Bottling, feed and cement plants stack sacks, crates and whole layers at the end of their lines. The work is heavy and repetitive, and staff for it are hard to keep. They need a floor-standing four-axis palletizing robot arm that picks a load, swings it to any of several pallets round its base, turns it and sets it down level. It works two shifts a day in a fenced, dusty cell under a mezzanine, and plant fitters look after it.

The maker is a mid-sized machinery builder. It has its own machining, welding, sheet work, painting and assembly, and regular suppliers of castings of all kinds, forgings, pressings, mouldings, extrusions, gears, heat treatment and electronics.

| Target | Value |
|---|---|
| Payload, gripper included | 250 kg, up to 1,200 × 1,000 mm |
| Reach, base axis to tool axis | 3,200 mm |
| Tool-face height, 2.0 m from the base axis | 300 to 2,100 mm |
| Highest point in any position | 3,400 mm |
| Turn of base / of load | ±180° / ±270° |
| Top speed: base / arm / load | 100 / 100 / 250 °/s |
| Repeatability | ±0.2 mm |
| Tool face | ISO 9409-1-160-6-M10 |
| Services to the gripper | air at 6 bar, 12-core 24 V cable |
| Supply | 380 V three-phase, 9.5 kVA |
| Protection of motors, gears and base | IP54 |
| Hard stop of the base turn (ISO 10218-1) | full payload, reach and speed |
| Mass | at most 1,900 kg |
| Handling | truck forks 125 × 50 mm, spread up to 1,100 mm outside |
| Grease change | all motors in place |
| Volume | 200 a year |
| Manufacturing cost, without control cabinet | €30,000 |

**Design reasoning**

**Where 250 kg at 3.2 m ends up**

1. **Load cases.** The payload weighs 2.45 kN. At full reach it tips the base by 2.45 × 3.2 = 7.8 kN m before the arm's own weight. I call the axes J1 (base), J2 (lower arm), J3 (forearm) and J4 (load).

2. **Both arm drives stand at the shoulder.** With a motor at the elbow, the shoulder, 390 mm ahead of J1, would hold the payload at 2.81 m: 6.9 kN m. The elbow's motor and reducer, about 120 kg, would add 0.12 × 9.81 × 1.36 = 1.6 kN m. Instead, a crank on the shoulder line tilts the forearm through a link parallel to the lower arm. J2 then holds the payload over the lower arm only, 2.45 × 1.36 = 3.3 kN m, and J3 over the forearm, 2.45 × 1.25 = 3.1 kN m.

3. **Rods keep the load level.** A powered wrist axis would need another motor and brake at the arm's end, and a fault could tip the load. Two more parallelograms, through a bell crank at the elbow, tie the wrist's attitude to the turret.

4. **Arm lengths.** The shoulder is 925 up; the arms are 1,360 and 1,250, and the tool axis is 225 ahead of the wrist. With 165.5° between the arms they span 2,589, so reach is 390 + 2,589 + 225 = 3,204. The highest point is the rim round the wrist's upper pin, with the forearm 15.5° up: 2.98 m.

**The shoulder needs help**

5. **J2 and J3 drives.** A 48 N m servo through 183:1 at 85 % gives 7.5 kN m, held to the reducer's 7.0. J3 needs an estimated 4.4. J2 needs an estimated 8.6, too much unaided. A spring balancer pulls with 3.6 + 0.0153 × 303 = 8.2 kN on a 253 mm lever when the arm is 90° forward and gives back 2.1 kN m, leaving 6.5. A counterweight 600 behind the shoulder would weigh 2,100 / (9.81 × 0.6) = 357 kg, against about 80 for the balancer, and would take the robot past 1,900 kg.

6. **Holding the crank straight.** The link pulls up to 26 kN at rest, 164 inboard of the J3 reducer's face. That would tip its output by 4.3 kN m. A spherical roller bearing, 120 × 180 × 46, between crank and lower arm holds the crank straight. Twelve M16 screws hold each hub by friction: 12 × 125 kN × 0.12 × 0.095 m = 17 kN m, against a peak of 14. Tightening scatter could use up that margin, so the least preload has to be worked out.

**A full circle with a hard end**

7. **J1 drive.** The cost aim favours one large motor size, so J1 uses the same servo. A 29:116 spur stage and a hollow 37.3:1 reducer, with motor and gear riding on the turret, make 4 × 36.3 = 145:1. Arm and payload have about 4,600 kg m² at full reach; the 11 kN m peak brings them to 120°/s in 0.9 s.

8. **The stop.** A 28 mm lug against a fixed post 36 wide would cost (28 + 36) / 365 rad = 10° of the circle. A dog that the lug tips to either side puts the stops at ±181.5°. A polyurethane pad takes a slow overrun. From full speed there are 10.1 kJ to absorb, so a steel cup behind the pad folds and is renewed. That takes 62 of its 71 mm; the J1 rotor's energy and any push of its motor still have to be added.

9. **J4.** An 11.5 N m servo through 57:1 gives 557 N m. The largest load has 250 × (1.2² + 1.0²) / 12 = 51 kg m² about its middle, so 315°/s takes about 0.5 s.

**Joints that must not rattle**

10. **Pivots.** Plain bushes would add play at every pin. Each undriven pivot of the arms, link and rods has two taper roller bearings, preloaded by a ground spacer: 45 mm bore at eight pivots and 80 mm on the elbow shaft, which forearm and bell crank share.

**Iron, bar and plate at 200 a year**

11. **Castings.** Turret, base, arms, crank, link, bell crank, wrist and balancer barrel are sand-cast ductile iron. Weldments of these hollow shapes need many fitted plates and stress relief, and metal dies are hard to pay back at 200 a year. Sand asks for draft, cores with openings for their prints, and 3 mm of stock on machined faces. Some of the openings then serve as cable mouths and windows.

12. **The rest.** Pins are turned 42CrMo4. Levelling rods are box tube with welded eyes; covers are laser-cut sheet.

**Ten lines through a turning base**

13. **Harness.** Cables and air hose rise through a 70 mm liner in J1. Two grips 1,100 apart spread a half turn to about 165° a metre. At the elbow the wrist's lines run outside in a free loop, so nothing slides there.

**Bought**

- Four servos with brakes and absolute encoders, four cycloidal reducers
- Bearings, seals, buffers, connectors, screws

**Making**

- Cast, machine, mask the fits, paint
- Turn and grind the pins; bore the rod eyes after welding
- Shot-peen the balancer springs

**Assembly and service**

1. Fit stop and harness grip to the base; lower in the J1 reducer with its tube and gear.
2. Add turret, J1 motor, shoulder buffers and fork pockets.
3. Join lower arm, balancer, crank and link; hoist them between the cheeks; slide in both reducers and fit the motors.
4. Add forearm, elbow shaft and bell crank; pin the link.
5. Pin on the finished wrist, then both rods.
6. Lay the harness, close the covers, grease, and set zero with an 8 mm gauge pin.
7. To remove the balancer, set J2 to 55° and take the spring load on an M16 screw in the barrel's end.

**Check**

| Target | Verdict |
|---|---|
| Payload | missed, as the crank's corner may crack; drives: J2 6.5 and J3 4.4 of 7.0 kN m by estimate, to be tested |
| Reach | met, 3,204 mm |
| Tool-face height at 2.0 m | met, floor to 2,400 mm |
| Highest point | met, 2.98 m |
| Turns | met, ±180° and ±360° |
| Speeds | 120 / 113 / 315 °/s lie within the motors' limits; with full load on this supply, open (see Supply) and to be tested |
| Repeatability | to be tested |
| Tool face | met: six M10 on a 160 circle, 100 bore, 10 dowel hole |
| Gripper services | missed: the crank can press on the air hose and cables at the shoulder; the loop to the turning gripper isn't in the model and must be laid out |
| Supply | 380 V met; 9.5 kVA open: J2 alone needs 6.5 × 1.75 = 11 kW to lift at 100°/s, and the motors add up to 24.3 kW. The buyer has yet to say if it is a mean limit; a cycle's draw must be worked out and tested |
| IP54 | to be tested; the arms' cable mouths are open |
| Hard stop | to be tested in a crash |
| Mass | estimated at 1,670 kg; to be weighed |
| Forks | met as drawn, with only 3 mm in width for tube and weld tolerances, still to be worked out: opening 128 × 88, 1,080 over the pockets |
| Grease change | met, ports outside every reducer |
| Two shifts a day | not shown; lives of springs, bearings and reducers to be worked out |
| Volume | suits sand casting and bar work |
| Cost | not costed; quotes are needed before release; served by three equal motors, two equal reducers and sand castings |

**What stays open, and two faults**

- J2 has only 0.5 kN m in hand at rest. Stronger springs would not last in this barrel: these already reach about 800 MPa and rely on peening. Their wire, FDSiCr, is a grade for static duty. If its fatigue life or J2's torque falls short, larger springs and barrel are needed.
- The crank's sharp corner between neck and web may see about 230 MPa at peak torque; the first castings need a crack test. A crack there could drop the forearm with its load, so before release the corner must get a cast radius that keeps the stress below the iron's fatigue strength. Its size has to be worked out from the stress at the 14 kN m peak, and it must still clear the lower arm when the arms fold.
- The J2 and J3 buffers take only a slow overrun; from full speed the brakes must do most of the work. Their stopping angle has to be worked out, and the controller must slow the arms that far before each limit.
- The crank can press on the harness at the shoulder, so it is inspected at each service. A crushed air hose could make the gripper drop its load, and J4's 380 V cable runs beside it, so no robot may ship until the bundle is held clear of the crank over the full travel of J2 and J3. The slack that J2 needs between turret and hub has to be worked out, and with it the places where guides can hold the bundle. The model still has both faults: the crank's sharp corner and a bundle that the crank can press on.

design.py (build123d, millimetres) builds the pieces and their assembly, and ends with product, the parts list, where each made piece names the folder of its shop programs. Its other words: bodies: what moves as one, the first standing still; joins: how the copies of a body hold; joints: a tree, each at 0 in the pose drawn; stops: copies that meet at the end of a range; loops: pins that close a linkage; couples: gears, screws, belts and cables; followers: pushed along until they touch; springs: their two ends; cables: drawn only; order: each copy with the way it comes from, and how far; show: about six seconds of the product at work; stands: false if it is held, hung or bolted down; mounted: what a wall, door or bench holds; pushed: stays until it is moved on; yearly: how many are made in a year; spec: the ratings, loads, sizes and flows of such a product; drives: what moves each axis; tools: tool points with their payload. Part 1 of 5:

FILE: design.py
"""Four-axis palletizing robot: 250 kg at 3200 mm. The arm points to -x; the balancer is on the -y side, the levelling rods on the +y side."""

import math
from collections import namedtuple
from functools import cache

from build123d import *


# ---- The linkage; pairs are (x, z)
SHOULDER = (-390, 925)  # J2 and J3, from the foot of J1
LOWER_ARM = 1360
FOREARM = 1250
J4_OFFSET = 225  # ahead of the wrist pivot
TAIL = (460, 90)  # crank and forearm tail
LEVEL_REAR = (470, 200)  # turret horn and the bell crank's rear arm
LEVEL_FRONT = (-395, 295)  # the bell crank's front arm and the wrist's top pin
LUG = 268  # the balancer pulls this far behind the shoulder
TRUNNION = (258, 970)  # of the balancer; its dead centre is with the lower arm 4 degrees forward
J1_RANGE, J2_RANGE, J3_RANGE, J4_RANGE = (-180, 180), (-45, 90), (-120, 15.5), (-360, 360)

# ---- Foundry and machine shop
DRAFT, CORE_DRAFT = 1.5, 1
STOCK = 3  # on every cast face that is machined
LEAD_IN = 1  # at the mouth of every seat
EDGE_BREAK = 0.5  # on the cut edges that a hand meets
PRESS = 0.02  # the interference of bearing rings and bushes; the elbow's outer rings have four times this, its shaft and sleeve and the balancer's guide bush twice
CLAMP_HOLE = 9  # the castings are screwed to the machine's table through these
Metric = namedtuple("Metric", "pitch core clear head sink key")
M = {3: Metric(0.5, 2.5, 3.4, 5.5, 6.7, 2.5), 4: Metric(0.7, 3.3, 4.5, 7, 9, 3), 6: Metric(1, 5, 6.6, 10, 13.5, 5), 8: Metric(1.25, 6.8, 9, 13, 18, 6),
     10: Metric(1.5, 8.5, 11, 16, 22.5, 8), 12: Metric(1.75, 10.2, 13.5, 18, 27, 10), 16: Metric(2, 14, 17.5, 24, 34, 14)}
Port = namedtuple("Port", "d pitch core length")  # length: of the thread that goes into it
GREASE_PORT, AIR_PORT, USER_PORT = Port(10, 1, 9, 8), Port(13.16, 1.337, 11.8, 7), Port(20, 1.5, 18.5, 24)  # M10 x 1 for a plug DIN 908; G1/4; M20 x 1.5
NIPPLE_THREAD, GREASE_WAY = 5.5, 3  # from each pivot's nipple to the room between its two bearings
ZERO_PIN, ZERO_DEPTH, ZERO_CLEAR = 8, 14, 12  # at zero, and only there, a gauge pin slides along each axis through a reamed hole of one link into the next
DOWEL, DOWEL_LENGTH, TOOL_PIN, TOOL_PIN_LENGTH = 16, 40, 8, 20  # they clock turret, lower arm and crank, and the tool flange, on their reducers
SLOT_PLAY, SLOT_FLOAT = 0.04, 2  # each dowel stands in a radial slot, so that the pilot alone centres the piece

# ---- End stops. At the shoulder an angle is measured from +x toward +z, and each buffer's face and the heel that strikes it lie on a radius
Buffer = namedtuple("Buffer", "d height stud")
BUFFER, LARGE_BUFFER, BUFFER_THREAD = Buffer(80, 40, 18), Buffer(100, 40, 18), 12
Stop = namedtuple("Stop", "angle radius y way tip")  # way: 1 if the buffer faces toward the larger angle; tip: 1 if its pedestal narrows toward +y
J2_FORWARD, J2_BACKWARD, J3_UPWARD, J3_DOWNWARD = Stop(-75, 235, 44, -1, -1), Stop(-70, 262, -126, 1, 1), Stop(-45, 244, 136, 1, 1), Stop(-80, 230, 136, -1, 1)
OVERRUN = 0.5  # degrees from the controller's limit to the buffer; iron meets iron 3.5 degrees later at the soonest
FOLD = (31, 166.5)  # the angles between the two arms at which the forearm lands on the pairs of buffers in the fork; the controller keeps 1 degree inside them, and iron meets iron 3 beyond
LANDING, LANDING_Z, LANDING_Y = 205, (8, 46), 41  # on the forearm's underside, ahead of the elbow and behind it
# J1's swinging stop meets a pad at 181.5 degrees each way. The pad takes a slow overrun; from top speed, with 250 kg at full reach, the steel cup behind it folds at 160 to 200 kN
# and takes the 10.1 kJ in 62 of its 71 of travel. Cup and pad are then renewed
DOG_ANGLE, DOG_R, DOG_Z, DOG_THICK, DOG_SWING = 100, 365, 46, 50, 11.5
DOG_TIP, DOG_LENGTH, DOG_NOSE_R = 10, 276, 8  # the rounds at its two top corners; they stay on the lug's flank until the dog lands on the end of its slot
DOG_PIVOT, DOG_SHOULDER, DOG_SUNK, DOG_WASHER, DOG_PLAY, DOG_EAR = 25, 100, 14, 4, 2, 24  # the screw's shoulder lies in the base on both sides of the dog
STOP_PAD, STOP_PAD_Z, STOP_LUG, STOP_LUG_R = (80, 20), 184, 28, 386
CUP_D, CUP_WALL, CUP_LENGTH, CUP_FLOOR, CUP_RIM = 79, 3, 105, 10, (1.5, 12)  # its rim is thinned so much and so far, which starts the first fold without a peak of force

# ---- Pivots
Rollers = namedtuple("Rollers", "cone cup cone_r cup_r d count angle lean apex reach")  # from the bearing's data sheet
Taper = namedtuple("Taper", "bore outer width journal seal rib nut nut_width pitch rollers")
SMALL = Taper(45, 75, 20, 55, 8, 66, 60, 12, 1.5, Rollers(20, 15.5, 1, 1, 7, 22, 14.7, 13.2, -120, 133))  # 32009
LARGE = Taper(80, 140, 28.25, 100, 12, 126, 100, 18, 2, Rollers(26, 22, 2.5, 2, 14.1, 21, 15.996, 14.195, -202.961, 224.28))  # 30216
SMALL_BORE, LARGE_BORE = SMALL.outer - PRESS, LARGE.outer - 4 * PRESS
SMALL_SEAT, LARGE_SEAT = 32, 42  # from a hub's face to the rib behind the outer ring
WRIST_LAND, ELBOW_LAND = 50, 60  # the forearm's long ribs are bored so far from each face, to carry the spacer until its shaft is in
SEAL_LEAD = {SMALL: (2, 5), LARGE: (2.5, 6)}  # depth and length of the cone that opens a seal's lip, DIN 3760
ELBOW_TRACK, TRACK_LENGTH, PRESS_LEAD = 95, 15, (0.5, 2)  # the elbow's seals run on hardened tracks, which pass freely through the fork's ears
EYE_D, EYE_WIDTH = 94, 68
PLATE, LUG_PLATE = 30, 48  # of every arm that carries a rod pin, and of the balancer's lug
EYE_GAP = 2
PIN_HEAD_D, PIN_HEAD = 104, 8
PIN_SCREWS, PIN_SCREW_CIRCLE = 4, 84
PIN_BOSS_R = 56
FORK_IN, FORK_OUT = 37, 64  # the two forks of the bowed link
NUT_CAP_HEIGHT, NUT_CAP_BORE, NUT_CAP_TOP, SLEEVE = 24, 68, 2, 50
END_COVER, END_COVER_PROUD = 10, 3.5
ELBOW_HUB, ELBOW_FORK_IN, ELBOW_FORK_OUT = 85, 88, 133
ELBOW_CAP_D, ELBOW_CAP, ELBOW_CAP_CIRCLE, ELBOW_END_CIRCLE = 144, 8, 122, 50
BELL_HUB = (136, 246)  # its two faces
BELL_CAP_D, BELL_CAP, BELL_CAP_CIRCLE, BELL_CAP_SPIGOT = 184, 8, 162, 10
WRIST_HUB, WRIST_FORK_IN, WRIST_NEAR, WRIST_FAR = 97, 100, 146, 134
WRIST_PLATE_Y = 100  # near face of the wrist's side plate
TOP_ROD_Y = WRIST_PLATE_Y + PLATE + EYE_GAP + EYE_WIDTH / 2
BELL_Y = TOP_ROD_Y + EYE_WIDTH / 2 + EYE_GAP
REAR_ROD_Y = BELL_Y + PLATE + EYE_GAP + EYE_WIDTH / 2
HORN_Y = REAR_ROD_Y + EYE_WIDTH / 2 + EYE_GAP
ROD_TUBE, TUBE_WALL, TUBE_R = (70, 40), 4, 8
Rod = namedtuple("Rod", "centres section offset")
TOP_ROD = Rod(FOREARM, ROD_TUBE, 0)
REAR_ROD = Rod(LOWER_ARM, (50, 40), 20)  # narrower and set back from its eyes, to pass over the J3 reducer until J2's forward buffer is spent
CLAMP_X, CLAMP_SIZE, CLAMP_SCREWS, CLAMP_GAP = 625, (32, 120, 31), 94, 1  # the split collar on the top rod, from its front eye
GUSSET_FROM, GUSSET_TO, GUSSET_WIDTH, GUSSET_TIP = 14, 200, 24, 1.5  # the top rod flares out to its eyes

# ---- Servo motors, z = 0 on the flange
Plug = namedtuple("Plug", "thread pitch d length socket")  # three sizes, so that none goes into another's socket
POWER_PLUG, J4_PLUG, ENCODER_PLUG = Plug(40, 1.5, 46, 70, 48), Plug(23, 1, 27, 48, 28), Plug(17, 1, 21, 40, 22)
Servo = namedtuple("Servo", "square flange spigot circle screw flats length cap_flats cap shaft_d shaft key sockets")
BIG_SERVO = Servo(180, 20, 114.3, 200, 12, 174, 220, 172, 30, 35, 79, (10, 8, 32), ((POWER_PLUG, 18, 172), (ENCODER_PLUG, -28, 185)))
WRIST_SERVO = Servo(130, 12, 110, 145, 8, 108, 158, 80, 26, 22, 55, (8, 7, 25), ((J4_PLUG, 14, 134), (ENCODER_PLUG, -16, 134)))

# ---- Cycloidal reducers, z = 0 on the output face
Reducer = namedtuple("Reducer", "ratio bore journal nose seal race disc hollow input_d crank_r crank_d posts post_r post_d spigot")
J1_REDUCER = Reducer(37.3, 440, 400, 10, 10, 24, 22, 134, 130, 125, 50, (40, 80), 160, 56, 0)
ARM_REDUCER = Reducer(183, 276, 240, 8, 10, 22, 16, 44, 36, 62, 34, (36, 52, 68, 84), 95, 30, 120)
J4_REDUCER = Reducer(57, 184, 160, 4, 7, 13, 10, 36, 30, 44, 20, (60,), 54, 38, 60)
REDUCER_SPIGOT = 6
OUTPUT_Y, CHEEK_Y = 164, 340  # output faces and flange seats of J2 and J3
ARM_CASE_D, ARM_FLANGE_D, ARM_FLANGE, ARM_CASE_CIRCLE, ARM_CASE_SCREWS = 320, 400, 32, 360, 16
MOTOR_PLATE_D, MOTOR_PLATE, MOTOR_PLATE_SUNK, MOTOR_PLATE_CIRCLE = 272, 30, 20, 248
J1_CASE_D, J1_FLANGE_D, J1_FLANGE, J1_CASE_CIRCLE, J1_CASE_SCREWS, J1_LENGTH = 470, 530, 35, 498, 24, 180
J1_OUTPUT_Z, J1_BOLT_R, J1_PILOT_D = 345, 178, 280
J4_CASE_D, J4_LENGTH, J4_CASE_CIRCLE, J4_CASE_SCREWS, J4_PILOT_D = 244, 97, 220, 12, 170
STEADY, STEADY_FLOAT = (120, 180, 46), 1  # self-aligning roller bearing between lower arm and crank, and the room behind it: the reducers set both hubs' places

# ---- J1 spur stage and cable tube
MODULE, PINION_TEETH, GEAR_TEETH, BACKLASH = 2, 29, 116, 0.1
PINION_WIDTH, GEAR_WIDTH, GEAR_BORE, GEAR_CIRCLE, GEAR_Z = 34, 30, 110, 144, 360
J1_MOTOR_R, J1_MOTOR_ANGLE = MODULE * (PINION_TEETH + GEAR_TEETH) / 2, 45
TUBE_D, TUBE_BORE, TUBE_FLANGE_D, TUBE_FLANGE, TUBE_CIRCLE, TUBE_LENGTH = 90, 78, 130, 8, 112, 283
DECK_SEAL = (TUBE_D, 110, 12)
LINER_BORE, LINER_TIGHT, LINER_COLLAR, LINER_OUT = 70, 0.1, (88, 4), 3  # it keeps the harness off the steel

# ---- Harness
POWER_D, J4_POWER_D, ENCODER_D, USER_D, AIR_D, EARTH_D, LEAD_D = 16, 10, 8, 8, 10, 5, 3
LANE_R, LANES = 25, {20: ENCODER_D, 60: POWER_D, 100: ENCODER_D, 140: POWER_D, 180: ENCODER_D, 220: J4_POWER_D, 260: POWER_D, 300: ENCODER_D, 340: AIR_D}  # through J1, by angle, round the gripper's cable
# Two plates with split bushes grip the harness, one in the base and one on the turret. A bow in the base leaves 1100 between them, so that J1 twists it 165 degrees a metre
GRIP_PLATE, GRIP_D, GRIP_POSTS, GRIP_POST = (108, 160), 70, 136, 100
BOW_R, BOW_START, BOW_TURN, BOW_STRAIGHT, BOW_RISE, BOW_END = 95, 225, 195, 130, 24, 30
TOWER_D, TOWER_BORE, TOWER_FOOT_D, TOWER_SUNK = 106, 96, 116, 7  # the sleeve between deck and plate, which shuts the cable tube and the base off from the air
CLIP_BORE, CLIP_REACH, BUNDLE_R = 26, 48, 7.2  # inside each arm's cover and on the wrist; four lines lie side by side in each clip
HUB_MOUTH, EDGING = (110, 80), 6  # the harness slides through this mouth in the lower arm's hub as J2 turns, on a rounded edging of this thickness
CORE_HOLE, GROMMET_D = 142, 44  # the cores of both arms have a print this far from the elbow
# At the elbow the harness runs outside, on the far side, in a free loop of fixed length round the back of the hub. A block clamp holds each end: (x, z, heading) from the elbow
ARM_EXIT_AT, ARM_BLOCK_AT, FORE_BLOCK_AT, FORE_ENTRY_AT = (-55, -385), (-20, -230, 50), (-230, 120, 168), (-395, 110)
LOOP_AT, LOOP_R = (64, 25), 150
BLOCK_SIZE, BLOCK_BORE, BLOCK_SCREWS, BLOCK_SEAT = (30, 50, 36), 25, 33, 25  # DIN 3015-1, size 3
EARTH_AT = (420, -60)  # on the floor of the connector box

# ---- Tool flange, ISO 9409-1-160-6-M10
TOOL_D, TOOL_THICK, TOOL_CIRCLE, TOOL_BORE, TOOL_BORE_DEPTH, TOOL_DOWEL, TOOL_SCREW_CIRCLE = 200, 20, 160, 100, 8, 10, 126

# ---- Base
BASE_R, BASE_HEIGHT, BASE_WALL, BASE_TOP, BASE_FLOOR_Z, BASE_FLOOR, BASE_PAD = 330, 278, 14, 32, 8, 12, 4
FOOT_R, FOOT_HEIGHT, ANCHOR_R, ANCHOR_PITCH, ANCHOR_D, DOWEL_D = 390, 36, 360, 80, 22, 12
BOX_HALF, BOX_FOOT_X, BOX_TOP_X, BOX_HEIGHT, BOX_NECK = 150, 490, 436, 248, 195
FLOOR_HOLE_D, FLOOR_COVER_D, FLOOR_COVER_CIRCLE = 340, 400, 372
PANEL_AT, PANEL_SIZE, PANEL_WINDOW, PANEL_SCREWS = (376, 154, 104), (124, 164), (88, 128), (106, 146)  # connector plate
HATCH_SIZE, HATCH_WINDOW, HATCH_SCREWS = (250, 196), (200, 150), (228, 174)  # battery hatch
SHEET = 3
TROUGH_WIDTH, TROUGH_Z, TROUGH_WALL, TROUGH_END, TROUGH_SLOT = 100, (164, 272), 14, 28, 244  # it holds the crush cups of J1's stop
DRAIN_ANGLE, DRAIN_Z, DRAIN_WALL = 165, 85, 22  # J1's old grease comes out here

# ---- Turret
DRUM_R, DRUM_Z, DECK_Z, DECK, PAD_Z = 315, 284, 430, 22, 437
BARREL_R, BARREL_END = 200, 172
NEAR_WEB, BRACKET, INNER_BRACKET, FAR_WALL = (-262, -306), (-366, -388), (-70, -48), (HORN_Y, HORN_Y + PLATE - 2)
TRUNNION_SPAN, INNER_BOSS_R, BACK_FACE_D, HORN_RELIEF = 288, 40, 90, 5  # balancer and rear rod run against faced bosses; the raw iron round them stands 7 or more away
BRACKET_STEP = [(NEAR_WEB[0], -178, -114, 1089), (BRACKET[0], -83, -52, 1113), (BRACKET[1] + 1, -64, -40, 1112)]  # from the near cheek out to the bracket: y, front, rear, top
DECK_RIBS, DECK_RIB = 12, 18  # from the J1 ring to the skirt
TIE, TIE_WALL = [(-329, 410), (-202, 414), (-202, 654), (-374, 601)], 16  # the box beam between the cheeks, at its wider far end
TIE_MIDDLE, TIE_WINDOW_Y, TIE_WINDOW_Z, TIE_WINDOW_D = -270, 95, 520, 92  # the cores meet in the far windows, and three pedestals narrow away from there
PEDESTAL = 28  # the plate under each buffer on the tie, and its rib
POCKET_X, POCKET_Y, PAD_SIZE, PAD_WALL = (-212, 196), 390, (156, 96), 20
POCKET_SECTION, POCKET_WALL, POCKET_R, POCKET_LENGTH, POCKET_Z = (140, 100), 6, 12, 196, 421  # it takes a fork of 125 x 50
POCKET_PLATE, POCKET_PLATE_HEIGHT, POCKET_SCREWS, POCKET_SCREW_Z = 10, 152, 116, 352  # its screws lie under the tube, clear of the fork

# ---- Lower arm: z, front, rear, near, far
ARM_WALL, ARM_HUB_R, ARM_HUB_WALL, ARM_FLANGE_R, ARM_FAR = 13, 165, 18, 214, 105
ARM_BLEND = [(z, -158, rear, -150, 100) for z, rear in ((0, 130), (95, 130), (125, 112), (160, 98))]  # from the hub into the beam
ARM_ROWS = [*ARM_BLEND, (200, -158, 92, -148, 102), (330, -155, 82, -128, 104), (520, -150, 78, -122, 104), (905, -144, 84, -120, 104),
            (1095, -134, 92, -126, 124), (1200, -112, 92, -126, 126), (LOWER_ARM, -90, 96, -126, 126)]
ARM_FORK_WALL, ARM_COVER_Z = 20, 520
SPIGOT_D, SPIGOT_END = STEADY[0] + PRESS, ARM_FAR - STEADY[2]  # the crank's, which stands in its hub

# ---- Forearm: x, underside, top, near, far
FORE_WALL, FORE_HUB_R, FORE_TIP_R, TAIL_R = 12, 100, 62, 68
FORE_ROWS = [(-FOREARM, -60, 50, -93, 93), (-968, -36, 90, -72, 72), (-860, -23, 105.5, -73, 73), (-716, -16, 126, -74.5, 74.5), (-620, 7, 140, -75.5, 75.5),
             (-416, 32, 169, -78, 78), (-375, 24, 174, -79, 79), (-254, 23, 191, -80, 80), (-236, LANDING_Z[0], 194, -80, 80),
             (-101, LANDING_Z[0], 212, -82, 82), (171, LANDING_Z[1], 213, -82, 82), (330, LANDING_Z[1], 179, -66, 66), (400, 34, 161, -60, 60), (TAIL[0], 28, 152, -60, 60)]
FORE_TOP_PADS = [(-850, 102), (-510, 152), (-150, 202), (120, 209)]
FORE_COVER_AT, FORE_EXIT_AT = (-560, 82), (-930, 12)  # the exit lies beyond the sweep of the wrist's side plate
COVER_SIZE, COVER_WINDOW, COVER_SCREWS = (150, 84), (104, 44), (128, 62)

# ---- Crank, bowed link, bell crank, wrist
CRANK = math.hypot(*TAIL)
CRANK_ANGLE = math.degrees(math.atan2(TAIL[1], TAIL[0]))
CRANK_HUB_R, CRANK_IN, CRANK_EAR_R, CRANK_BORE = 150, 112, 58, 70
LINK_HALF, LINK_WEB, LINK_EYE_R, LINK_FRONT, LINK_REAR = 26, 7, 55, (116, 450), (254, 390)
TRAY_Z, TRAY_FLOOR_Z, WRIST_EAR_R = -85, -50, 68

# ---- Balancer, x = 0 on its trunnions
LUG_Y = -OUTPUT_Y + PLATE  # under the head of its pin
BALANCER_Y = LUG_Y - LUG_PLATE - EYE_GAP - EYE_WIDTH / 2
CAN_R, CAN_BORE_R, CAN_BORE_END, CAN_FRONT, CAN_REAR, COLLAR_R, COLLAR = 136, 123, 181, -290, 194, 140, 55
HEAD_FLANGE, HEAD_NOSE, HEAD_CIRCLE, HEAD_SCREWS = 15, 12, 263, 8
ROD_D, ROD_PLAY, ROD_THREAD, PISTON_X, PISTON, PISTON_HUB, SEAT_STEP = 35, 0.14, 24, 164, 14, 38, 3
GUIDE_BUSH, WIPER, TRUNNION_BUSH, BUSH_FLANGE = (ROD_D, 44, 28), (ROD_D, 45, 7), (45, 50, 16), 2.5
TRUNNION_SEAT, TRUNNION_REACH = 14, 12.5  # the bushes' seats are blind, so the guide ring runs in an unbroken bore
# The rod is guided at both ends, 170 apart at the least: by the bush in the head, and by a ring on its flange in the bored barrel
GUIDE_RING, RING_PLAY = (9.7, 2.5), 0.1
JACK, JACK_THREAD = 16, 14
Spring = namedtuple("Spring", "outer wire coils free")
# Wound right and left by turns, ends closed and ground: 15.3 N/mm in all, 3.6 kN upright and 8.3 kN at the forward limit.
# Their corrected shear stress is 360 MPa upright, 600 at 60 degrees and 800 at the limit. They are shot-peened
SPRING_WIRE = "FDSiCr EN 10270-2, 1580 MPa"
SPRINGS = [Spring(232, 14, 5.75, 698), Spring(196, 12, 6.6, 665), Spring(164, 10, 7.75, 658)]

# ---- Encoder battery board
BOARD_SIZE, BOARD_THICK, BOARD_HOLES, BOARD_PLUG_X, STANDOFF = (90, 56), 1.6, (80, 46), 36, 10


# ======== Ways of drawing

Round = namedtuple("Round", "x z r")  # an outline runs round this circle
Hole = namedtuple("Hole", "place d depth thread thread_depth sink reamed pitch", defaults=(0, 0, 0, False, 0))  # drilled along -z of its place
Seat = namedtuple("Seat", "place face_d bores cored rim", defaults=((), 0, 0))  # a faced boss and its bores (diameter, depth), along -z of its place; rim: the radius of its outer edge, if that is broken
DowelSlot = namedtuple("DowelSlot", "place width depth")  # it lies along x of its place
UP = (Align.CENTER, Align.CENTER, Align.MIN)
DOWN = (Align.CENTER, Align.CENTER, Align.MAX)
FLIP = Rot(180, 0, 0)
X, Y, Z = Vector(1, 0, 0), Vector(0, 1, 0), Vector(0, 0, 1)
LEAN, CORE_LEAN = math.tan(math.radians(DRAFT)), math.tan(math.radians(CORE_DRAFT))


def way_of(place):
    return place.z_axis.direction


def near(x, y, z):
    """A place whose z points to the near side."""
    return Location((x, y, z), (90, 0, 0))


def far(x, y, z):
    """A place whose z points to the far side."""
    return Location((x, y, z), (-90, 0, 0))


def ring(circle, count, first=0, z=0):
    return [Rot(0, 0, first + 360 * k / count) * Pos(circle / 2, 0, z) for k in range(count)]


def corners(size, z=0):
    return [Pos(a * size[0] / 2, b * size[1] / 2, z) for a in (-1, 1) for b in (-1, 1)]


def outline(*points):
    """A face through corners (x, z) or (x, z, radius) and round the circles among them, counter-clockwise."""
    stations = [(Vector(p[0], p[1]), p.r if isinstance(p, Round) else 0) for p in points]
    runs = []
    for (a, ra), (b, rb) in zip(stations, stations[1:] + stations[:1]):
        out = (b - a).normalized().rotate(Axis.Z, -math.degrees(math.acos((ra - rb) / (b - a).length)))
        runs.append((a + out * ra, b + out * rb))
    with BuildSketch() as sketch:
        with BuildLine():
            for k, (start, end) in enumerate(runs):
                Line(start, end)
                if stations[(k + 1) % len(runs)][1]:
                    TangentArc(end, runs[(k + 1) % len(runs)][0], tangent=end - start)
        make_face()
        for p in points:
            if len(p) == 3 and not isinstance(p, Round):
                fillet(sketch.vertices().sort_by_distance((p[0], p[1], 0))[0], p[2])
    return sketch.face()


def oblong(x, z, width, height, radius):
    return outline(*[(x + a * width / 2, z + b * height / 2, radius) for a, b in ((-1, -1), (1, -1), (1, 1), (-1, 1))])


def raised(face, height, edge=0, draft=DRAFT):
    """The face drawn up along z with draft, its top edge rounded."""
    with BuildPart() as part:
        extrude(face, height, dir=(0, 0, 1), taper=draft)
        if edge:
            fillet(part.edges().group_by(Axis.Z)[-1], edge)
    return part.part


def slab(face, y0, y1, edge=0, draft=DRAFT):
    """A side outline that is true at y0 and narrows toward y1."""
    solid = near(0, y0, 0) * raised(face, abs(y1 - y0), edge, draft)
    return solid if y1 < y0 else solid.mirror(Plane.XZ.offset(-y0))


def turned(profile):
    """A solid of revolution about z from points (radius, z) or (radius, z, fillet)."""
    with BuildPart() as part:
        revolve(Plane.XZ * outline(*profile), Axis.Z)
    return part.part


def boss(x, z, radius, y0, y1, edge=0, draft=DRAFT):
    """A round boss along y, of this radius at y0."""
    height = abs(y1 - y0)
    rim = (radius - height * math.tan(math.radians(draft)), height)
    return (near if y1 < y0 else far)(x, y0, z) * turned([(0, 0), (radius, 0), (*rim, edge) if edge else rim, (0, height)])


def beam(rows, along, edge, wall=0, draft=DRAFT):
    """A cast box beam through rows (station, low, high, near y, far y), parted at y = 0; with a wall, the room in it."""
    sections = []
    for at, low, high, y0, y1 in rows:
        low, high, y0, y1 = low + wall, high - wall, y0 + wall, y1 - wall
        lean0, lean1 = (abs(y) * math.tan(math.radians(draft)) for y in (y0, y1))
        face = outline((low, 0), (low + lean0, y0, edge), (high - lean0, y0, edge), (high, 0), (high - lean1, y1, edge), (low + lean1, y1, edge))
        sections.append(Pos(0, 0, at) * face if along == "z" else Plane((at, 0, 0), x_dir=(0, 0, 1), z_dir=(-1, 0, 0)) * face)
    with BuildPart() as part:
        loft(sections, ruled=True)
    return part.part


def bore_core(x, y0, y1, d):
    """A core along y with its two prints."""
    return far(x, 0, 0) * turned([(0, y0 - 30), (d / 2 - 1, y0 - 30), (d / 2, y0), (d / 2, y1), (d / 2 - 1, y1 + 30), (0, y1 + 30)])


def sleeve_profile(bore, outer, z0, z1, edge=0.5):
    a, b = bore / 2, outer / 2
    return [(a, z0 + edge), (a + edge, z0), (b - edge, z0), (b, z0 + edge), (b, z1 - edge), (b - edge, z1), (a + edge, z1), (a, z1 - edge)]


def tapped(places, size, depth, through=0):
    return [Hole(p, M[size].core, through or depth + 3 * M[size].pitch, size, through or depth) for p in places]


def ports(places, port, through):
    return [Hole(p, port.core, through, port.d, through, pitch=port.pitch) for p in places]


def plain(places, d, depth, sink=0):
    return [Hole(p, d, depth, sink=sink) for p in places]


def drill(holes):
    """Cuts these holes in the part that is being built."""
    tools = []
    for h in holes:
        r, wide = h.d / 2, (h.thread or h.d) / 2
        mouth = [(h.sink / 2, 0), (wide, wide - h.sink / 2)] if h.sink else [(wide, 0)]
        step = [(wide, -h.thread_depth), (r, -h.thread_depth)] if 0 < h.thread_depth < h.depth else []
        tools.append(h.place * turned([(0, 0), (0, -h.depth), (r if step else wide, -h.depth), *step[::-1], *mouth[::-1]]))
    add(tools, mode=Mode.SUBTRACT)


def machine(*sides):
    """Faces and bores these seats in the part that is being built."""
    tools = []
    for s in [s for seats in sides for s in seats]:
        steps, top = [], -LEAD_IN
        for d, depth in s.bores:
            steps += [(d / 2, top), (d / 2, -depth)]
            top = -depth
        mouth = [(s.bores[0][0] / 2 + LEAD_IN, 0)] if s.bores else []
        face = [(s.face_d / 2, 2 * STOCK + 6), (s.face_d / 2, 0)] if s.face_d else [(mouth[0][0], 2 * STOCK + 6)]
        tools.append(s.place * turned([(0, 2 * STOCK + 6), *face, *mouth, *steps, (0, top if s.bores else 0)][::-1]))
    add(tools, mode=Mode.SUBTRACT)
    circles = edges().filter_by(GeomType.CIRCLE)
    if rims := [e for seats in sides for s in seats if s.rim for e in circles if abs(e.radius - s.rim) + (e.arc_center - s.place.position).length < EDGE_BREAK]:
        chamfer(rims, EDGE_BREAK)


def slot_for(place, d=DOWEL, length=DOWEL_LENGTH):
    return DowelSlot(place, d + SLOT_PLAY, length // 2 + 2)


def dowel_slot(slot):
    """Cuts it in the part that is being built."""
    with BuildSketch(slot.place) as mouth:
        SlotCenterToCenter(SLOT_FLOAT, slot.width)
    extrude(mouth.sketch, -slot.depth, mode=Mode.SUBTRACT)


def clamp_holes(points, reach=400):
    """Holes along y through everything at these (x, z)."""
    return plain([near(x, -reach, z) for x, z in points], CLAMP_HOLE, 2 * reach)


def pin_seat(place, depth, rise, cored=0):
    """rise: the height over which its boss has narrowed by the draft."""
    return Seat(place, 2 * PIN_BOSS_R + 4, ((SMALL.journal, depth),), cored, PIN_BOSS_R - 1 - rise * LEAN)


def pin_holes(place):
    return tapped([place * p for p in ring(PIN_SCREW_CIRCLE, PIN_SCREWS, 45)], 6, 14)


def reamed(places, d, depth):
    return [Hole(p, d, depth, reamed=True) for p in places]


def on_rim(angle, radius, z=0):
    """A place on a round face about z, whose own z points outward."""
    return Rot(0, 0, angle) * Pos(radius, 0, z) * Rot(0, 90, 0)


def zero_hole(place, depth=ZERO_DEPTH, sink=0):
    return Hole(place, ZERO_PIN, depth, sink=sink, reamed=True)


def grease_holes(place, depth):
    return [Hole(place, M[6].core, 8.5, 6, 7), Hole(place, GREASE_WAY, depth)]


def on_seat(place, along, behind=0):
    """A corner (x, z) on a buffer's seat, or behind it."""
    return tuple((place * Pos(along, 0, -behind)).position)[::2]


def bent(place, toward, angle):
    """Where the harness is after this much of a bend of its bow; z runs along it."""
    centre = place.position + BOW_R * toward
    return Location(centre, way_of(place).cross(toward), angle) * Pos(-centre) * place


def block_holes(place):
    return tapped([place * p for p in ring(BLOCK_SCREWS, 2, 90)], 6, 12)


def harness_pads(block, grommet):
    """Cast on an arm's far side."""
    return [block * Pos(0, 0, -20) * raised(oblong(0, 0, BLOCK_SIZE[0] + 8, BLOCK_SIZE[1] + 8, 6), 20, draft=5), grommet_pad(grommet)]


def grommet_pad(place):
    return place * turned([(0, -18), (35, -18), (32, 0), (0, 0)])


def grommet_print(place):
    return place * turned([(0, -30), (GROMMET_D / 2, -30), (GROMMET_D / 2, 1), (GROMMET_D / 2 - 1, 30), (0, 30)])


def heel(stop, travel, buffer, root, y0, y1, edge=0):
    """About the shoulder: the cast nose that strikes this stop after so many degrees; root: its thickness at the hub."""
    tip = stop.radius + buffer.d / 2 + 2
    face = outline(*[(120, 0), (tip, 0, 8), (tip, 34 * stop.way, 10), (120, root * stop.way)][::stop.way])
    return Rot(0, travel - stop.way * OVERRUN - stop.angle, 0) * slab(face, y0, y1, edge)


HUB_DOWEL = Pos(-ARM_REDUCER.post_r, 0)  # the twelve screws carry the torque by friction, 17 kN m


def hub_holes(place):
    return tapped([place * p for p in carrier_posts(ARM_REDUCER)], 16, 29)


def carrier_posts(unit, z=0):
    return [Rot(0, 0, 120 * k + a - 60) * Pos(unit.post_r, 0, z) for k in range(3) for a in unit.posts]


# ======== Base

BOX_LEAN = math.degrees(math.atan2(BOX_FOOT_X - BOX_TOP_X, BOX_HEIGHT - BASE_FLOOR_Z))
HATCH = Pos((BOX_FOOT_X + BOX_TOP_X) / 2, 0, (BOX_HEIGHT + BASE_FLOOR_Z) / 2) * Rot(0, 90 - BOX_LEAN, 0) * Rot(0, 0, 90)
PANEL = far(*PANEL_AT)
FEET = ring(0, 4, 45)
GRIP_SCREWS = ring(GRIP_POSTS, 2, 90)
FLOOR = Pos(0, 0, BASE_FLOOR_Z) * FLIP
EARTH = Pos(*EARTH_AT, BASE_FLOOR_Z + BASE_FLOOR) * Rot(0, 0, 90)
BASE_SEAT = Seat(Pos(0, 0, BASE_HEIGHT), J1_FLANGE_D + 14, ((J1_CASE_D, BASE_TOP + 1),), J1_CASE_D - 2 * STOCK)
BASE_CLAMPS = plain(ring(580, 4, 67.5, BASE_HEIGHT), CLAMP_HOLE, BASE_HEIGHT)
DOG = on_rim(DOG_ANGLE, DOG_R - DOG_THICK / 2, DOG_Z) * Rot(0, 0, 90)  # y runs up the dog, z outward
DOG_GAP = DOG_THICK + 2 * (DOG_WASHER + DOG_PLAY)
DOG_SCREW = DOG * Pos(0, 0, -DOG_WASHER - DOG_PLAY - DOG_SUNK)
DOG_TAPER = DOG_SWING - DRAFT  # tipped over, its flank lies flat on a pad, which leans with the draft of the trough's end
DOG_NOSE = Vector(DOG_TIP, DOG_LENGTH).rotate(Axis.Z, -DOG_SWING)
DOG_FLANK = DOG_NOSE.X + DOG_NOSE_R - (DOG_NOSE.Y - STOP_PAD_Z) * LEAN
STOP_PADS = [DOG * Pos(side * DOG_FLANK, STOP_PAD_Z, DOG_THICK / 2) * Rot(0, 0, -side * DRAFT) * Rot(0, -side * 90, 0) * Pos(0, 0, -STOP_PAD[1]) for side in (-1, 1)]
CUP_SEATS = [pad * Pos(0, 0, -CUP_LENGTH) for pad in STOP_PADS]
CUP_SCREWS = [seat * Pos(0, 0, -TROUGH_END) * FLIP for seat in CUP_SEATS]  # each draws pad and cup onto the seat, and slides out as the cup folds
J1_ZERO = Rot(0, 0, 15) * Pos(292, 0)
BASE_DRAIN = on_rim(DRAIN_ANGLE, BASE_R - 2, DRAIN_Z)
DRAIN_INSIDE = BASE_DRAIN * Pos(0, 0, -DRAIN_WALL) * FLIP


def bow():
    """The harness from the foot of the cable tube, round the near half of the base, to its grip."""
    places = [Pos(0, 0, J1_OUTPUT_Z - J1_LENGTH - TUBE_FLANGE) * FLIP]
    places.append(bent(places[-1], X.rotate(Axis.Z, BOW_START), 90))
    for _ in range(3):
        places.append(bent(places[-1], Z.cross(way_of(places[-1])), BOW_TURN / 3))
    places.append(Pos(0, 0, BOW_RISE) * places[-1] * Pos(0, 0, BOW_STRAIGHT))
    places.append(bent(places[-1], -Z.cross(way_of(places[-1])), BOW_START + BOW_TURN - 360))
    return places


BOW = bow()
BASE_GRIP = Pos(BOW[-1].position + BOW_END * X) * Rot(0, 90, 0)  # it faces the hatch
BASE_HOLES = [
    *reamed([DOG_SCREW * Pos(0, 0, DOG_SHOULDER)], DOG_PIVOT, DOG_SHOULDER), Hole(DOG_SCREW, 17.5, 40, 20, 32, DOG_PIVOT - 0.2, pitch=2.5),
    *plain(CUP_SCREWS, M[12].clear, TROUGH_END + 1, M[12].sink),
    zero_hole(J1_ZERO * Pos(0, 0, BASE_HEIGHT - BASE_PAD)),
    *ports([BASE_DRAIN], GREASE_PORT, DRAIN_WALL + 1),
    *tapped([BASE_GRIP * p for p in GRIP_SCREWS], 6, 0, through=BASE_WALL + 4),
    *tapped(ring(J1_CASE_CIRCLE, J1_CASE_SCREWS, z=BASE_HEIGHT), 12, 23),
    *plain([f * Pos(ANCHOR_R, side * ANCHOR_PITCH / 2, FOOT_HEIGHT) for f in FEET for side in (-1, 1)], ANCHOR_D, FOOT_HEIGHT + 1, ANCHOR_D + 2 * EDGE_BREAK),  # M20 anchors
    *plain([f * Pos(ANCHOR_R + 6, 0) * FLIP for f in FEET], DOWEL_D, FOOT_HEIGHT + 1),
    *tapped([*[FLOOR * p for p in ring(FLOOR_COVER_CIRCLE, 6)], Pos(*EARTH_AT) * FLOOR], 6, 0, through=BASE_FLOOR + 1),
    *tapped([PANEL * p for p in corners(PANEL_SCREWS)], 6, 0, through=20),
    *tapped([HATCH * p for p in corners(HATCH_SCREWS)], 6, 0, through=13),
]


def dog_slot():
    """Through the trough's floor."""
    return Rot(0, 0, DOG_ANGLE) * Pos(0, 0, TROUGH_Z[0]) * raised(oblong(DOG_R, 0, DOG_GAP - 2, TROUGH_SLOT, 4), TROUGH_WALL)


def stop_trough():
    """With the ear that hangs from it and the boss across from that, which carry the dog's screw"""
    (low, top), seat = TROUGH_Z, (Rot(0, 0, -DOG_ANGLE) * CUP_SEATS[1]).position
    end, outer, ear = seat.Y + TROUGH_END, DOG_R + TROUGH_WIDTH / 2 + TROUGH_WALL + 2, DOG_R + DOG_GAP / 2 - 1
    half = [(250, 188), (290, 202, 10), (DOG_R - TROUGH_WIDTH / 2, end, 10), (outer, end, 14)]
    with BuildPart() as part:
        add(Pos(0, 0, low) * raised(outline(*[(u, -v, *r) for u, v, *r in half], *half[::-1]), top - low, 3))
        add(Pos(0, 0, top) * FLIP * raised(oblong(DOG_R, 0, TROUGH_WIDTH, 2 * (seat.Y + (top - seat.Z) * LEAN), 10), top - low - TROUGH_WALL, 6), mode=Mode.SUBTRACT)
        with BuildPart():
            extrude(Plane.YZ.offset(ear) * outline(Round(0, DOG_Z, 34), (TROUGH_SLOT / 2 - 10, low), (10 - TROUGH_SLOT / 2, low)), DOG_EAR)
            add(Pos(0, 0, low) * FLIP * raised(oblong(ear + DOG_EAR / 2, 0, DOG_EAR, 2 * TROUGH_SLOT, 5), low, draft=CORE_DRAFT), mode=Mode.INTERSECT)
        add(Pos(0, 0, BASE_FLOOR_Z) * raised(oblong(DOG_R - DOG_GAP / 2 + (DOG_Z - BASE_FLOOR_Z) * LEAN - 30, 0, 60, 72, 8), DOG_Z + 24, 3))
    return Rot(0, 0, DOG_ANGLE) * part.part


@cache
def base_outside():
    top = BASE_HEIGHT - BASE_PAD
    with BuildPart() as part:
        add(turned([(0, BASE_FLOOR_Z), (BASE_R + 4, BASE_FLOOR_Z), (BASE_R + 3, FOOT_HEIGHT + 4), (BASE_R - 1, FOOT_HEIGHT + 8), (BASE_R - 6, top - 26), (BASE_R - 9, top - 24), (BASE_R - 10, top, 5),
                    (J1_FLANGE_D / 2 + 5, top), (J1_FLANGE_D / 2 + 3, BASE_HEIGHT + STOCK), (0, BASE_HEIGHT + STOCK)]))
        foot = outline((290, -104), (FOOT_R, -66, 22), (FOOT_R, 66, 22), (290, 104))
        lug, sole = raised(foot, FOOT_HEIGHT - BASE_FLOOR_Z, 5, 3), FLIP * raised(foot, BASE_FLOOR_Z + STOCK, 0, 3)
        add([f * Pos(0, 0, BASE_FLOOR_Z) * half for f in FEET for half in (lug, sole)])
        with BuildPart() as box:
            side = outline((270, BASE_FLOOR_Z), (BOX_FOOT_X, BASE_FLOOR_Z), (BOX_TOP_X, BOX_HEIGHT, 6), (362, BOX_HEIGHT, 6), (352, BOX_NECK, 6), (270, BOX_NECK))
            extrude(Plane.XZ * side, BOX_HALF + 10, both=True)
            add(raised(oblong(380, 0, 300, 2 * BOX_HALF + 6, 5), BOX_HEIGHT + 10), mode=Mode.INTERSECT)
        add(PANEL * FLIP * raised(oblong(0, 0, PANEL_SIZE[0] + 2, PANEL_SIZE[1] + 2, 9), 10, draft=0))
        add(stop_trough())
        add(dog_slot(), mode=Mode.SUBTRACT)
    return part.part


@cache
def base_room():
    """All that the core keeps free, with its prints through top, floor, hatch and connector window."""
    floor, ceiling, r = BASE_FLOOR_Z + BASE_FLOOR, BASE_HEIGHT - BASE_TOP, BASE_R - BASE_WALL
    with BuildPart() as part:
        add(turned([(0, -30), (FLOOR_HOLE_D / 2 - 2, -30), (FLOOR_HOLE_D / 2, BASE_FLOOR_Z), (FLOOR_HOLE_D / 2, floor), (r, floor, 10), (r - 6, ceiling, 12),
                    (BASE_SEAT.cored / 2, ceiling), (BASE_SEAT.cored / 2, BASE_HEIGHT), (BASE_SEAT.cored / 2 - 2, BASE_HEIGHT + 40), (0, BASE_HEIGHT + 40)]))
        rib = outline((r - 30, floor - 1), (r + 5, floor - 1), (r + 5, ceiling + 1), (J1_CASE_D / 2 + 30, ceiling + 1))
        for foot in FEET:
            extrude(foot * (Plane.XZ * rib), 7, both=True, mode=Mode.SUBTRACT)
        side = outline((270, floor), (BOX_FOOT_X - 15, floor, 6), (BOX_TOP_X - 10, BOX_HEIGHT - 12, 6), (373, BOX_HEIGHT - 12, 6), (363, BOX_NECK - 12), (270, BOX_NECK - 12))
        extrude(Plane.XZ * side, BOX_HALF - 15, both=True)
        extrude(HATCH * oblong(0, 0, *HATCH_WINDOW, 12), 20, both=True)
        extrude(PANEL * oblong(0, 0, *PANEL_WINDOW, 12), 25, both=True)
        with Locations(Rot(0, 0, DOG_ANGLE) * Pos(r, 0, floor - 1)):
            Box(88, 52, DOG_Z + 8, align=UP, mode=Mode.SUBTRACT)  # metal for the dog's pivot
        for post in [DRAIN_INSIDE, *[BASE_GRIP * Pos(p.position) for p in GRIP_SCREWS]]:  # for the drain's fitting and the harness plate
            rise = post.position.Z - floor + 1
            loft([post * Plane.YZ.offset(x).location * oblong(0, -thick / 2, wide, thick, 3) for x, wide, thick in ((-14, 26, BASE_WALL), (rise, 30, BASE_WALL + 6))], mode=Mode.SUBTRACT)
    return part.part


def make_base():
    with BuildPart() as part:
        add(base_outside())
        add(base_room(), mode=Mode.SUBTRACT)
        split(bisect_by=Plane.XY)  # the four soles are milled
        machine([BASE_SEAT])
        drill(BASE_CLAMPS + BASE_HOLES)
    return part.part


# ======== Turret

def at_shoulder(side, y):
    return side(SHOULDER[0], y, SHOULDER[1])


def buffer_seat(stop):
    """Under the shoulder; z points along the swing, at the heel, and x away from the shoulder."""
    return Pos(SHOULDER[0], stop.y, SHOULDER[1]) * Rot(0, -stop.angle, 0) * Pos(stop.radius, 0, 0) * Rot(90 - 90 * stop.way, 0, 0) * Pos(0, 0, -BUFFER.height) * Rot(-stop.tip * stop.way * CORE_DRAFT, 0, 0)


HORN = (SHOULDER[0] + LEVEL_REAR[0], SHOULDER[1] + LEVEL_REAR[1])
HORN_PIN = far(HORN[0], HORN_Y + PLATE, HORN[1])
TRUNNIONS = [near(TRUNNION[0], BRACKET[1] - 2, TRUNNION[1]), far(TRUNNION[0], INNER_BRACKET[1] + 2, TRUNNION[1])]
BACK_FACES = [Seat(place, BACK_FACE_D) for place in (far(TRUNNION[0], BALANCER_Y - TRUNNION_SPAN / 2, TRUNNION[1]), near(TRUNNION[0], BALANCER_Y + TRUNNION_SPAN / 2, TRUNNION[1]), near(HORN[0], HORN_Y, HORN[1]))]
CHEEKS = [at_shoulder(near, -CHEEK_Y), at_shoulder(far, CHEEK_Y)]
J1_MOTOR = Rot(0, 0, J1_MOTOR_ANGLE) * Pos(J1_MOTOR_R, 0, PAD_Z) * Rot(0, 0, 90)
J1_BOLTS = [Rot(0, 0, a) * Pos(J1_BOLT_R, 0, 0) for a in (-6, 4.5, 15, 75, *range(90, 311, 20), 325)]  # close together at the rear, which the load lifts; two lie under the motor's flange
J1_BOLT_Z, J1_BOLT_SINK = PAD_Z - 17, 26
J1_DOWEL = Rot(0, 0, 200) * Pos(J1_BOLT_R, 0, 0)
TURRET_SLOT = slot_for(J1_DOWEL * Pos(0, 0, J1_OUTPUT_Z) * FLIP)
PAD_FOOT = DECK_Z - PAD_SIZE[1]
POCKET_PADS = [Rot(0, 0, turn) * near(way * x, -POCKET_Y, DECK_Z - PAD_SIZE[1] / 2) for turn, way in ((0, 1), (180, -1)) for x in POCKET_X]
POCKET_BOLTS = [Pos(side * POCKET_SCREWS / 2, POCKET_SCREW_Z - DECK_Z + PAD_SIZE[1] / 2) for side in (-1, 1)]
FORWARD_SEAT, *SHOULDER_SEATS = [buffer_seat(stop) for stop in (J2_FORWARD, J2_BACKWARD, J3_UPWARD, J3_DOWNWARD)]
J2_ZERO = Rot(0, 0, 170) * Pos(190, 0)  # on the lower arm's flange and the end of the near cheek's barrel
GRIP = Rot(0, 0, J1_MOTOR_ANGLE) * Pos(0, 0, PAD_Z)
# It is machined upside down on its horn and two cast legs (x, from y, to y, the height they are milled down to), and on its side on the pads and a boss
TURRET_LEGS, LEG_WIDTH, LEG_TOP = [(-30, BRACKET[0], BRACKET[0] - 18, 1121), (SHOULDER[0], HORN_Y, HORN_Y + 18, 1128)], 40, HORN[1] + PIN_BOSS_R + 4
REST, REST_R = (-60, 800), 19
TIE_VENT = far(TIE_MIDDLE, FAR_WALL[1], TIE_WINDOW_Z)  # where the tie's core has a print

J1_PLUG = Rot(0, 0, J1_MOTOR_ANGLE + 180) * Pos(112, 0, DECK_Z - 2)
NEAR_TRUNNION_SEAT, FAR_TRUNNION_SEAT, HORN_SEAT = [pin_seat(place, PLATE + STOCK + 1, 6, 46) for place in (*TRUNNIONS, HORN_PIN)]
TURRET_SEATS = {
    "under": [Seat(Pos(0, 0, J1_OUTPUT_Z) * FLIP, J1_REDUCER.journal + 20, ((J1_PILOT_D, 8),), 270)],
    "top": [Seat(J1_MOTOR, 260, ((BIG_SERVO.spigot, 40),), 82), Seat(Pos(0, 0, PAD_Z), 160, ((TOWER_FOOT_D, TOWER_SUNK),), 100),
            Seat(Pos(0, 0, PAD_Z - TOWER_SUNK), 0, ((DECK_SEAL[1], DECK_SEAL[2] + 1),), 100), Seat(J1_PLUG, 28)],
    "near": [Seat(CHEEKS[0], ARM_FLANGE_D + 6, ((ARM_CASE_D, 52),), ARM_CASE_D - 2 * STOCK, BARREL_R), NEAR_TRUNNION_SEAT],
    "far": [Seat(CHEEKS[1], ARM_FLANGE_D + 6, ((ARM_CASE_D, 52),), ARM_CASE_D - 2 * STOCK, BARREL_R), HORN_SEAT,
            Seat(far(REST[0], POCKET_Y, REST[1]), 2 * REST_R, rim=REST_R - (POCKET_Y - FAR_WALL[1] + 4) * LEAN), FAR_TRUNNION_SEAT],
}
TURRET_CLAMPS = [*plain([Pos(x, y, PAD_Z) for x, y in ((-165, -220), (-165, 220), (60, -262), (270, 40), (215, -170), (60, 262))], CLAMP_HOLE, PAD_Z - DECK_Z + DECK + 1),
                 *clamp_holes([(-280, 462), (-175, 660), (-30, 1010), (40, 670)])]
TURRET_SINKS = plain([p * Pos(0, 0, PAD_Z + STOCK) for p in J1_BOLTS], J1_BOLT_SINK, PAD_Z + STOCK - J1_BOLT_Z)
TURRET_HOLES = [
    *plain([p * Pos(0, 0, J1_BOLT_Z) for p in J1_BOLTS], M[16].clear, J1_BOLT_Z - J1_OUTPUT_Z),
    *tapped([J1_MOTOR * p for p in ring(BIG_SERVO.circle, 4, 45)], 12, 18),
    *ports([J1_PLUG], GREASE_PORT, 31),
    *tapped([GRIP * p for p in GRIP_SCREWS], 6, 12),
    *tapped([c * p for c in CHEEKS for p in ring(ARM_CASE_CIRCLE, ARM_CASE_SCREWS, 11.25)], 12, 25),
    *[h for place in (HORN_PIN, *TRUNNIONS) for h in pin_holes(place)],
    *tapped([pad * p for pad in POCKET_PADS for p in POCKET_BOLTS], 16, 29),
    *tapped([FORWARD_SEAT, *SHOULDER_SEATS], BUFFER_THREAD, BUFFER.stud + 3),
    *plain([J1_ZERO * Pos(0, 0, PAD_Z)], ZERO_CLEAR, PAD_Z - DRUM_Z - PLATE), zero_hole(J1_ZERO * Pos(0, 0, DRUM_Z + PLATE), PLATE + 1, ZERO_CLEAR - 0.2),
    zero_hole(at_shoulder(near, -BARREL_END) * J2_ZERO * FLIP),
]


def up_to_deck():
    """All below the deck's top, which rises toward both cheeks."""
    half = 700
    return Plane.YZ.offset(-half) * raised(outline((-half, 0), (half, 0), (half, DECK_Z + half * CORE_LEAN), (0, DECK_Z), (-half, DECK_Z + half * CORE_LEAN)), 2 * half, draft=0)


def deck_holes():
    """Cored for cable tube and pinion."""
    top, low = PAD_Z + STOCK, J1_OUTPUT_Z - 2 * STOCK
    return [Pos(*tuple(s.place.position)[:2]) * turned([(0, low), (s.cored / 2 + (top - low) * CORE_LEAN, low), (s.cored / 2, top), (0, top)]) for s in TURRET_SEATS["top"][:2]]


def cheek_holes():
    """Cored for the two reducers, with their prints."""
    r = ARM_CASE_D / 2 - STOCK
    return [cheek * turned([(0, -180), (180, -180), (178, -62), (r, -48), (r - 2, 35), (0, 35)]) for cheek in CHEEKS]


def horn_relief():
    return far(HORN[0], HORN_Y, HORN[1]) * turned([(0, 0), (PIN_BOSS_R + 18, 0), (PIN_BOSS_R + 8, HORN_RELIEF), (0, HORN_RELIEF)])


def tie_windows():
    r = TIE_WINDOW_D / 2
    return [Pos(TIE_MIDDLE, side * TIE_WINDOW_Y, TIE_WINDOW_Z) * Rot(0, 90, 0) * turned([(0, -200), (r - 5, -200), (r, 0), (r - 3, 105), (0, 107)]) for side in (-1, 1)]


def tie_room():
    with BuildPart() as part:
        add(slab(Face(outline(*TIE).outer_wire().offset_2d(-TIE_WALL)), FAR_WALL[0] + 4, NEAR_WEB[1] + 16, 0, CORE_DRAFT))
        extrude(outline((-380, NEAR_WEB[1] + 22), (-200, NEAR_WEB[1] + 18), (-200, FAR_WALL[0] + 2), (-380, FAR_WALL[0] - 2)), TIE[2][1], mode=Mode.INTERSECT)
        add([*tie_windows(), grommet_print(TIE_VENT)])
    return part.part


def pedestal(stop, half, low, y0, y1):
    """The plate under a buffer, from half above its middle to low below it."""
    seat, proud = buffer_seat(stop), abs(y0 - stop.y) * CORE_LEAN
    return slab(outline(*[on_seat(seat, *p) for p in ((-half, -proud), (-half, PEDESTAL), (low, PEDESTAL), (low, -proud))][::stop.way]), y0, y1, 0, CORE_DRAFT)


def hanging(face, top, low):
    """A plan that is true at the top and narrows downward."""
    return (Pos(0, 0, top) * raised(face, top - low, 0, CORE_DRAFT)).mirror(Plane.XY.offset(top))


@cache
def turret_outside():
    """All below the deck has its draft along z, all above it along y."""
    sx, sz = SHOULDER
    under, foot, middle = DECK_Z - DECK, DECK_Z - DECK - 6, sum(INNER_BRACKET) / 2
    front_edge = [Round(sx, sz, BARREL_R - 3), (-372, 570, 300), (-332, foot, 14)]
    with BuildPart() as part:
        # deck, skirt and the ring that stands on the J1 carrier
        deck = outline((-322, -296), (-110, -296), (-56, -378), (273, -378), (318, -80, 200), (314, 120, 200), (276, 322), (-322, 322), (-339, 300), (-329, -270))
        add(hanging(deck, DECK_Z + 10, under))
        add(up_to_deck(), mode=Mode.INTERSECT)
        add(turned([(DRUM_R - 14, DRUM_Z), (DRUM_R - 2.5, DRUM_Z, 4), (DRUM_R, under + 4), (DRUM_R - 16.5, under + 4)]))
        add(turned([(0, 402), (129.5, 402), (133.5, 398), (135, J1_OUTPUT_Z - STOCK), (203, J1_OUTPUT_Z - STOCK), (208, under - 10), (222, under + 4), (0, under + 4)]))
        with BuildPart(mode=Mode.PRIVATE) as rib:
            extrude(Plane.XZ * outline((198, J1_OUTPUT_Z + 3), (268, J1_OUTPUT_Z - 12), (DRUM_R - 8, DRUM_Z + 14), (DRUM_R - 8, under + 4), (198, under + 4)), DECK_RIB, both=True)
            add(hanging(oblong(250, 0, 160, DECK_RIB + 1, 4), under + 4, DRUM_Z), mode=Mode.INTERSECT)
        add([place * rib.part for place in ring(0, DECK_RIBS)])
        add(J1_ZERO * hanging(oblong(2, 0, 32, 28, 10), under + 4, DRUM_Z))
        motor = J1_MOTOR.position
        extrude(Plane.XY.offset(PAD_Z + STOCK) * outline((-79, middle), (-45, -78), (45, -78), (92, middle), (motor.X + 130, middle), Round(motor.X, motor.Y, 127), Round(0, 0, 77)), -12)
        add(deck_holes(), mode=Mode.SUBTRACT)
        add(hanging(outline((255, -374), (271, -374), (308, -122), (292, -100), (274, -150)), under + 4, PAD_FOOT + 2))
        # the lug that takes J1's dog along
        root = STOP_LUG + 2 * (PAD_FOOT - DRUM_Z) * math.tan(math.radians(DOG_SWING + DOG_TAPER))
        loft([Rot(0, 0, DOG_ANGLE + 180) * Pos(0, 0, z) * outline((DRUM_R - 13, -wide / 2), (tip, -wide / 2, 6), (tip, wide / 2, 6), (DRUM_R - 13, wide / 2))
              for z, wide, tip in ((DRUM_Z, STOP_LUG, STOP_LUG_R - 3), (PAD_FOOT, root, STOP_LUG_R - 2), (under + 4, root + 24, STOP_LUG_R))], ruled=True)
        # near cheek, with its barrel and pad
        add(slab(outline(*front_edge, (-130, foot, 14), (-130, 1076, 14)), *NEAR_WEB, 10))
        add(CHEEKS[0] * turned([(0, BARREL_END - CHEEK_Y), (BARREL_R - 1, BARREL_END - CHEEK_Y), (BARREL_R + 2, BARREL_END + 3 - CHEEK_Y), (BARREL_R + 4, -NEAR_WEB[0] - CHEEK_Y), (BARREL_R, STOCK), (0, STOCK)]))
        loft([near(sx + off, y, sz - off) * Face(Wire.make_circle(BARREL_R + more)) for off, y, more in ((22, NEAR_WEB[0], 19), (22, NEAR_WEB[1] + 1, 18), (0, 6 - CHEEK_Y, -6))], ruled=True)
        add(slab(oblong(-252, 545, 124, 124, 10), NEAR_WEB[1] + 2, NEAR_WEB[1] - 34, 6, 4))
        # the balancer's bracket
        loft([near(0, y, 0) * oblong((front + rear) / 2, (top + foot + 2) / 2, rear - front, top - foot - 2, 6) for y, front, rear, top in BRACKET_STEP], ruled=True)
        add(slab(outline((-62, foot - 2, 8), (274, foot - 2, 8), (276, 520, 200), Round(*TRUNNION, PIN_BOSS_R + 1), (200, 1078, 300), (70, 1112, 300), (-62, 1120, 8)), *BRACKET, 5))
        for window in (outline((36, 778, 26), (180, 778, 26), (180, 932, 26), (36, 966, 26)), oblong(108, 578, 144, 172, 26)):
            add(slab(window, BRACKET[1] - 1, BRACKET[0] + 1, 0, 3), mode=Mode.SUBTRACT)
        add([slab(outline((92, DECK_Z - 4), (296, DECK_Z - 4), Round(*TRUNNION, PIN_BOSS_R + 1)), middle, y) for y in INNER_BRACKET])
        add([boss(*TRUNNION, PIN_BOSS_R - 1, BRACKET[1] + 4, BRACKET[1] - 2 - STOCK), boss(*TRUNNION, PIN_BOSS_R - 1, INNER_BRACKET[1] - 4, INNER_BRACKET[1] + 2 + STOCK)])
        # far cheek, with the horn for the rear rod
        add(slab(outline(*front_edge, (290, foot, 14), (36, 790, 200), Round(*HORN, PIN_BOSS_R + 4), (-50, 1085, 250), (-172, 915, 14)), *FAR_WALL, 5))
        add(CHEEKS[1] * turned([(0, -47), (BARREL_R - 1.5, -47), (BARREL_R + 1.5, -44), (BARREL_R + 2, FAR_WALL[0] - CHEEK_Y), (BARREL_R, STOCK), (0, STOCK)]))
        add(boss(*HORN, PIN_BOSS_R - 1, FAR_WALL[1] - 4, HORN_Y + PLATE + STOCK))
        add(horn_relief(), mode=Mode.SUBTRACT)
        add([s.place * turned([(0, -8), (INNER_BOSS_R + 2, -8), (INNER_BOSS_R, STOCK), (0, STOCK)]) for s in BACK_FACES])
        for x, low, top in ((-340, 590, 752), (-216, 630, 850), (-60, DECK_Z - 4, 980)):
            with BuildPart():
                extrude(Plane.YZ.offset(x) * outline((200, low), (HORN_Y + 4, low), (HORN_Y + 4, top + 2), (HORN_Y - 10, top)), DECK_RIB, both=True)
                add(slab(oblong(x, top, DECK_RIB + 1, 2 * top, 4), HORN_Y + 4, 190, 0, CORE_DRAFT), mode=Mode.INTERSECT)
        add(cheek_holes(), mode=Mode.SUBTRACT)
        # pads for the fork pockets: each stands on two ribs that run in to the skirt
        with BuildPart():
            half, face = PAD_SIZE[0] / 2, POCKET_Y + STOCK
            for x, side in [(x, side) for x in POCKET_X for side in (-1, 1)]:
                add(hanging(outline(*[(x - half, side * 100), (x + half, side * 100), (x + half, side * face), (x - half, side * face)][::side]), under + 4, PAD_FOOT))
                add(slab(oblong(x, under + 7, PAD_SIZE[0] + 5, DECK + 12, 6), side * (face - 125), side * face, 0, CORE_DRAFT))
                add(Pos(0, 0, PAD_FOOT) * raised(oblong(x, side * (POCKET_Y - PAD_WALL - 150), POCKET_SCREWS - 26, 300, 12), under - PAD_FOOT, 8, CORE_DRAFT), mode=Mode.SUBTRACT)
            Cylinder(DRUM_R - 8, PAD_Z, align=UP, mode=Mode.SUBTRACT)
        add([slab(oblong(x, LEG_TOP - 36, LEG_WIDTH, 72, 3), y0, y1) for x, y0, y1, _ in TURRET_LEGS])
        add(boss(*REST, REST_R, FAR_WALL[1] - 4, POCKET_Y + STOCK))
        # the tie between the cheeks, and on it the pedestals of the buffers
        add(slab(outline(*[(*corner, TIE_WALL) for corner in TIE]), FAR_WALL[0] + 4, NEAR_WEB[0] - 4, 0, CORE_DRAFT))
        (backward, upward, downward), rear, top = SHOULDER_SEATS, TIE[2][0] - 6, TIE[2][1] - 4
        add([pedestal(stop, half, low, TIE_WINDOW_Y, stop.y + stop.tip * half) for stop, half, low in ((J2_FORWARD, 51, 95), (J3_UPWARD, 41, 60), (J3_DOWNWARD, 41, 95))])
        for stop, rib in ((J2_FORWARD, [on_seat(FORWARD_SEAT, -48, 5), on_seat(FORWARD_SEAT, 100, 5), (rear, top - 20), (rear, top + 20), on_seat(FORWARD_SEAT, -48, PEDESTAL - 2)]),
                          (J3_UPWARD, [on_seat(downward, -38, 5), on_seat(downward, 105, 5), (rear, top - 20), (rear, top + 10), on_seat(upward, 56, 5), on_seat(upward, -38, 5)])):
            add(slab(outline(*rib), TIE_WINDOW_Y, stop.y + stop.tip * PEDESTAL / 2, 0, CORE_DRAFT))
        proud = (J2_BACKWARD.y - NEAR_WEB[0] + 4) * CORE_LEAN
        add(slab(outline(on_seat(backward, -43, -proud), on_seat(backward, -43, 30), (TIE[3][0] + 16, TIE[3][1] - 20), on_seat(backward, 85, -proud)), NEAR_WEB[0] - 4, J2_BACKWARD.y + 42, 0, CORE_DRAFT))
    return part.part
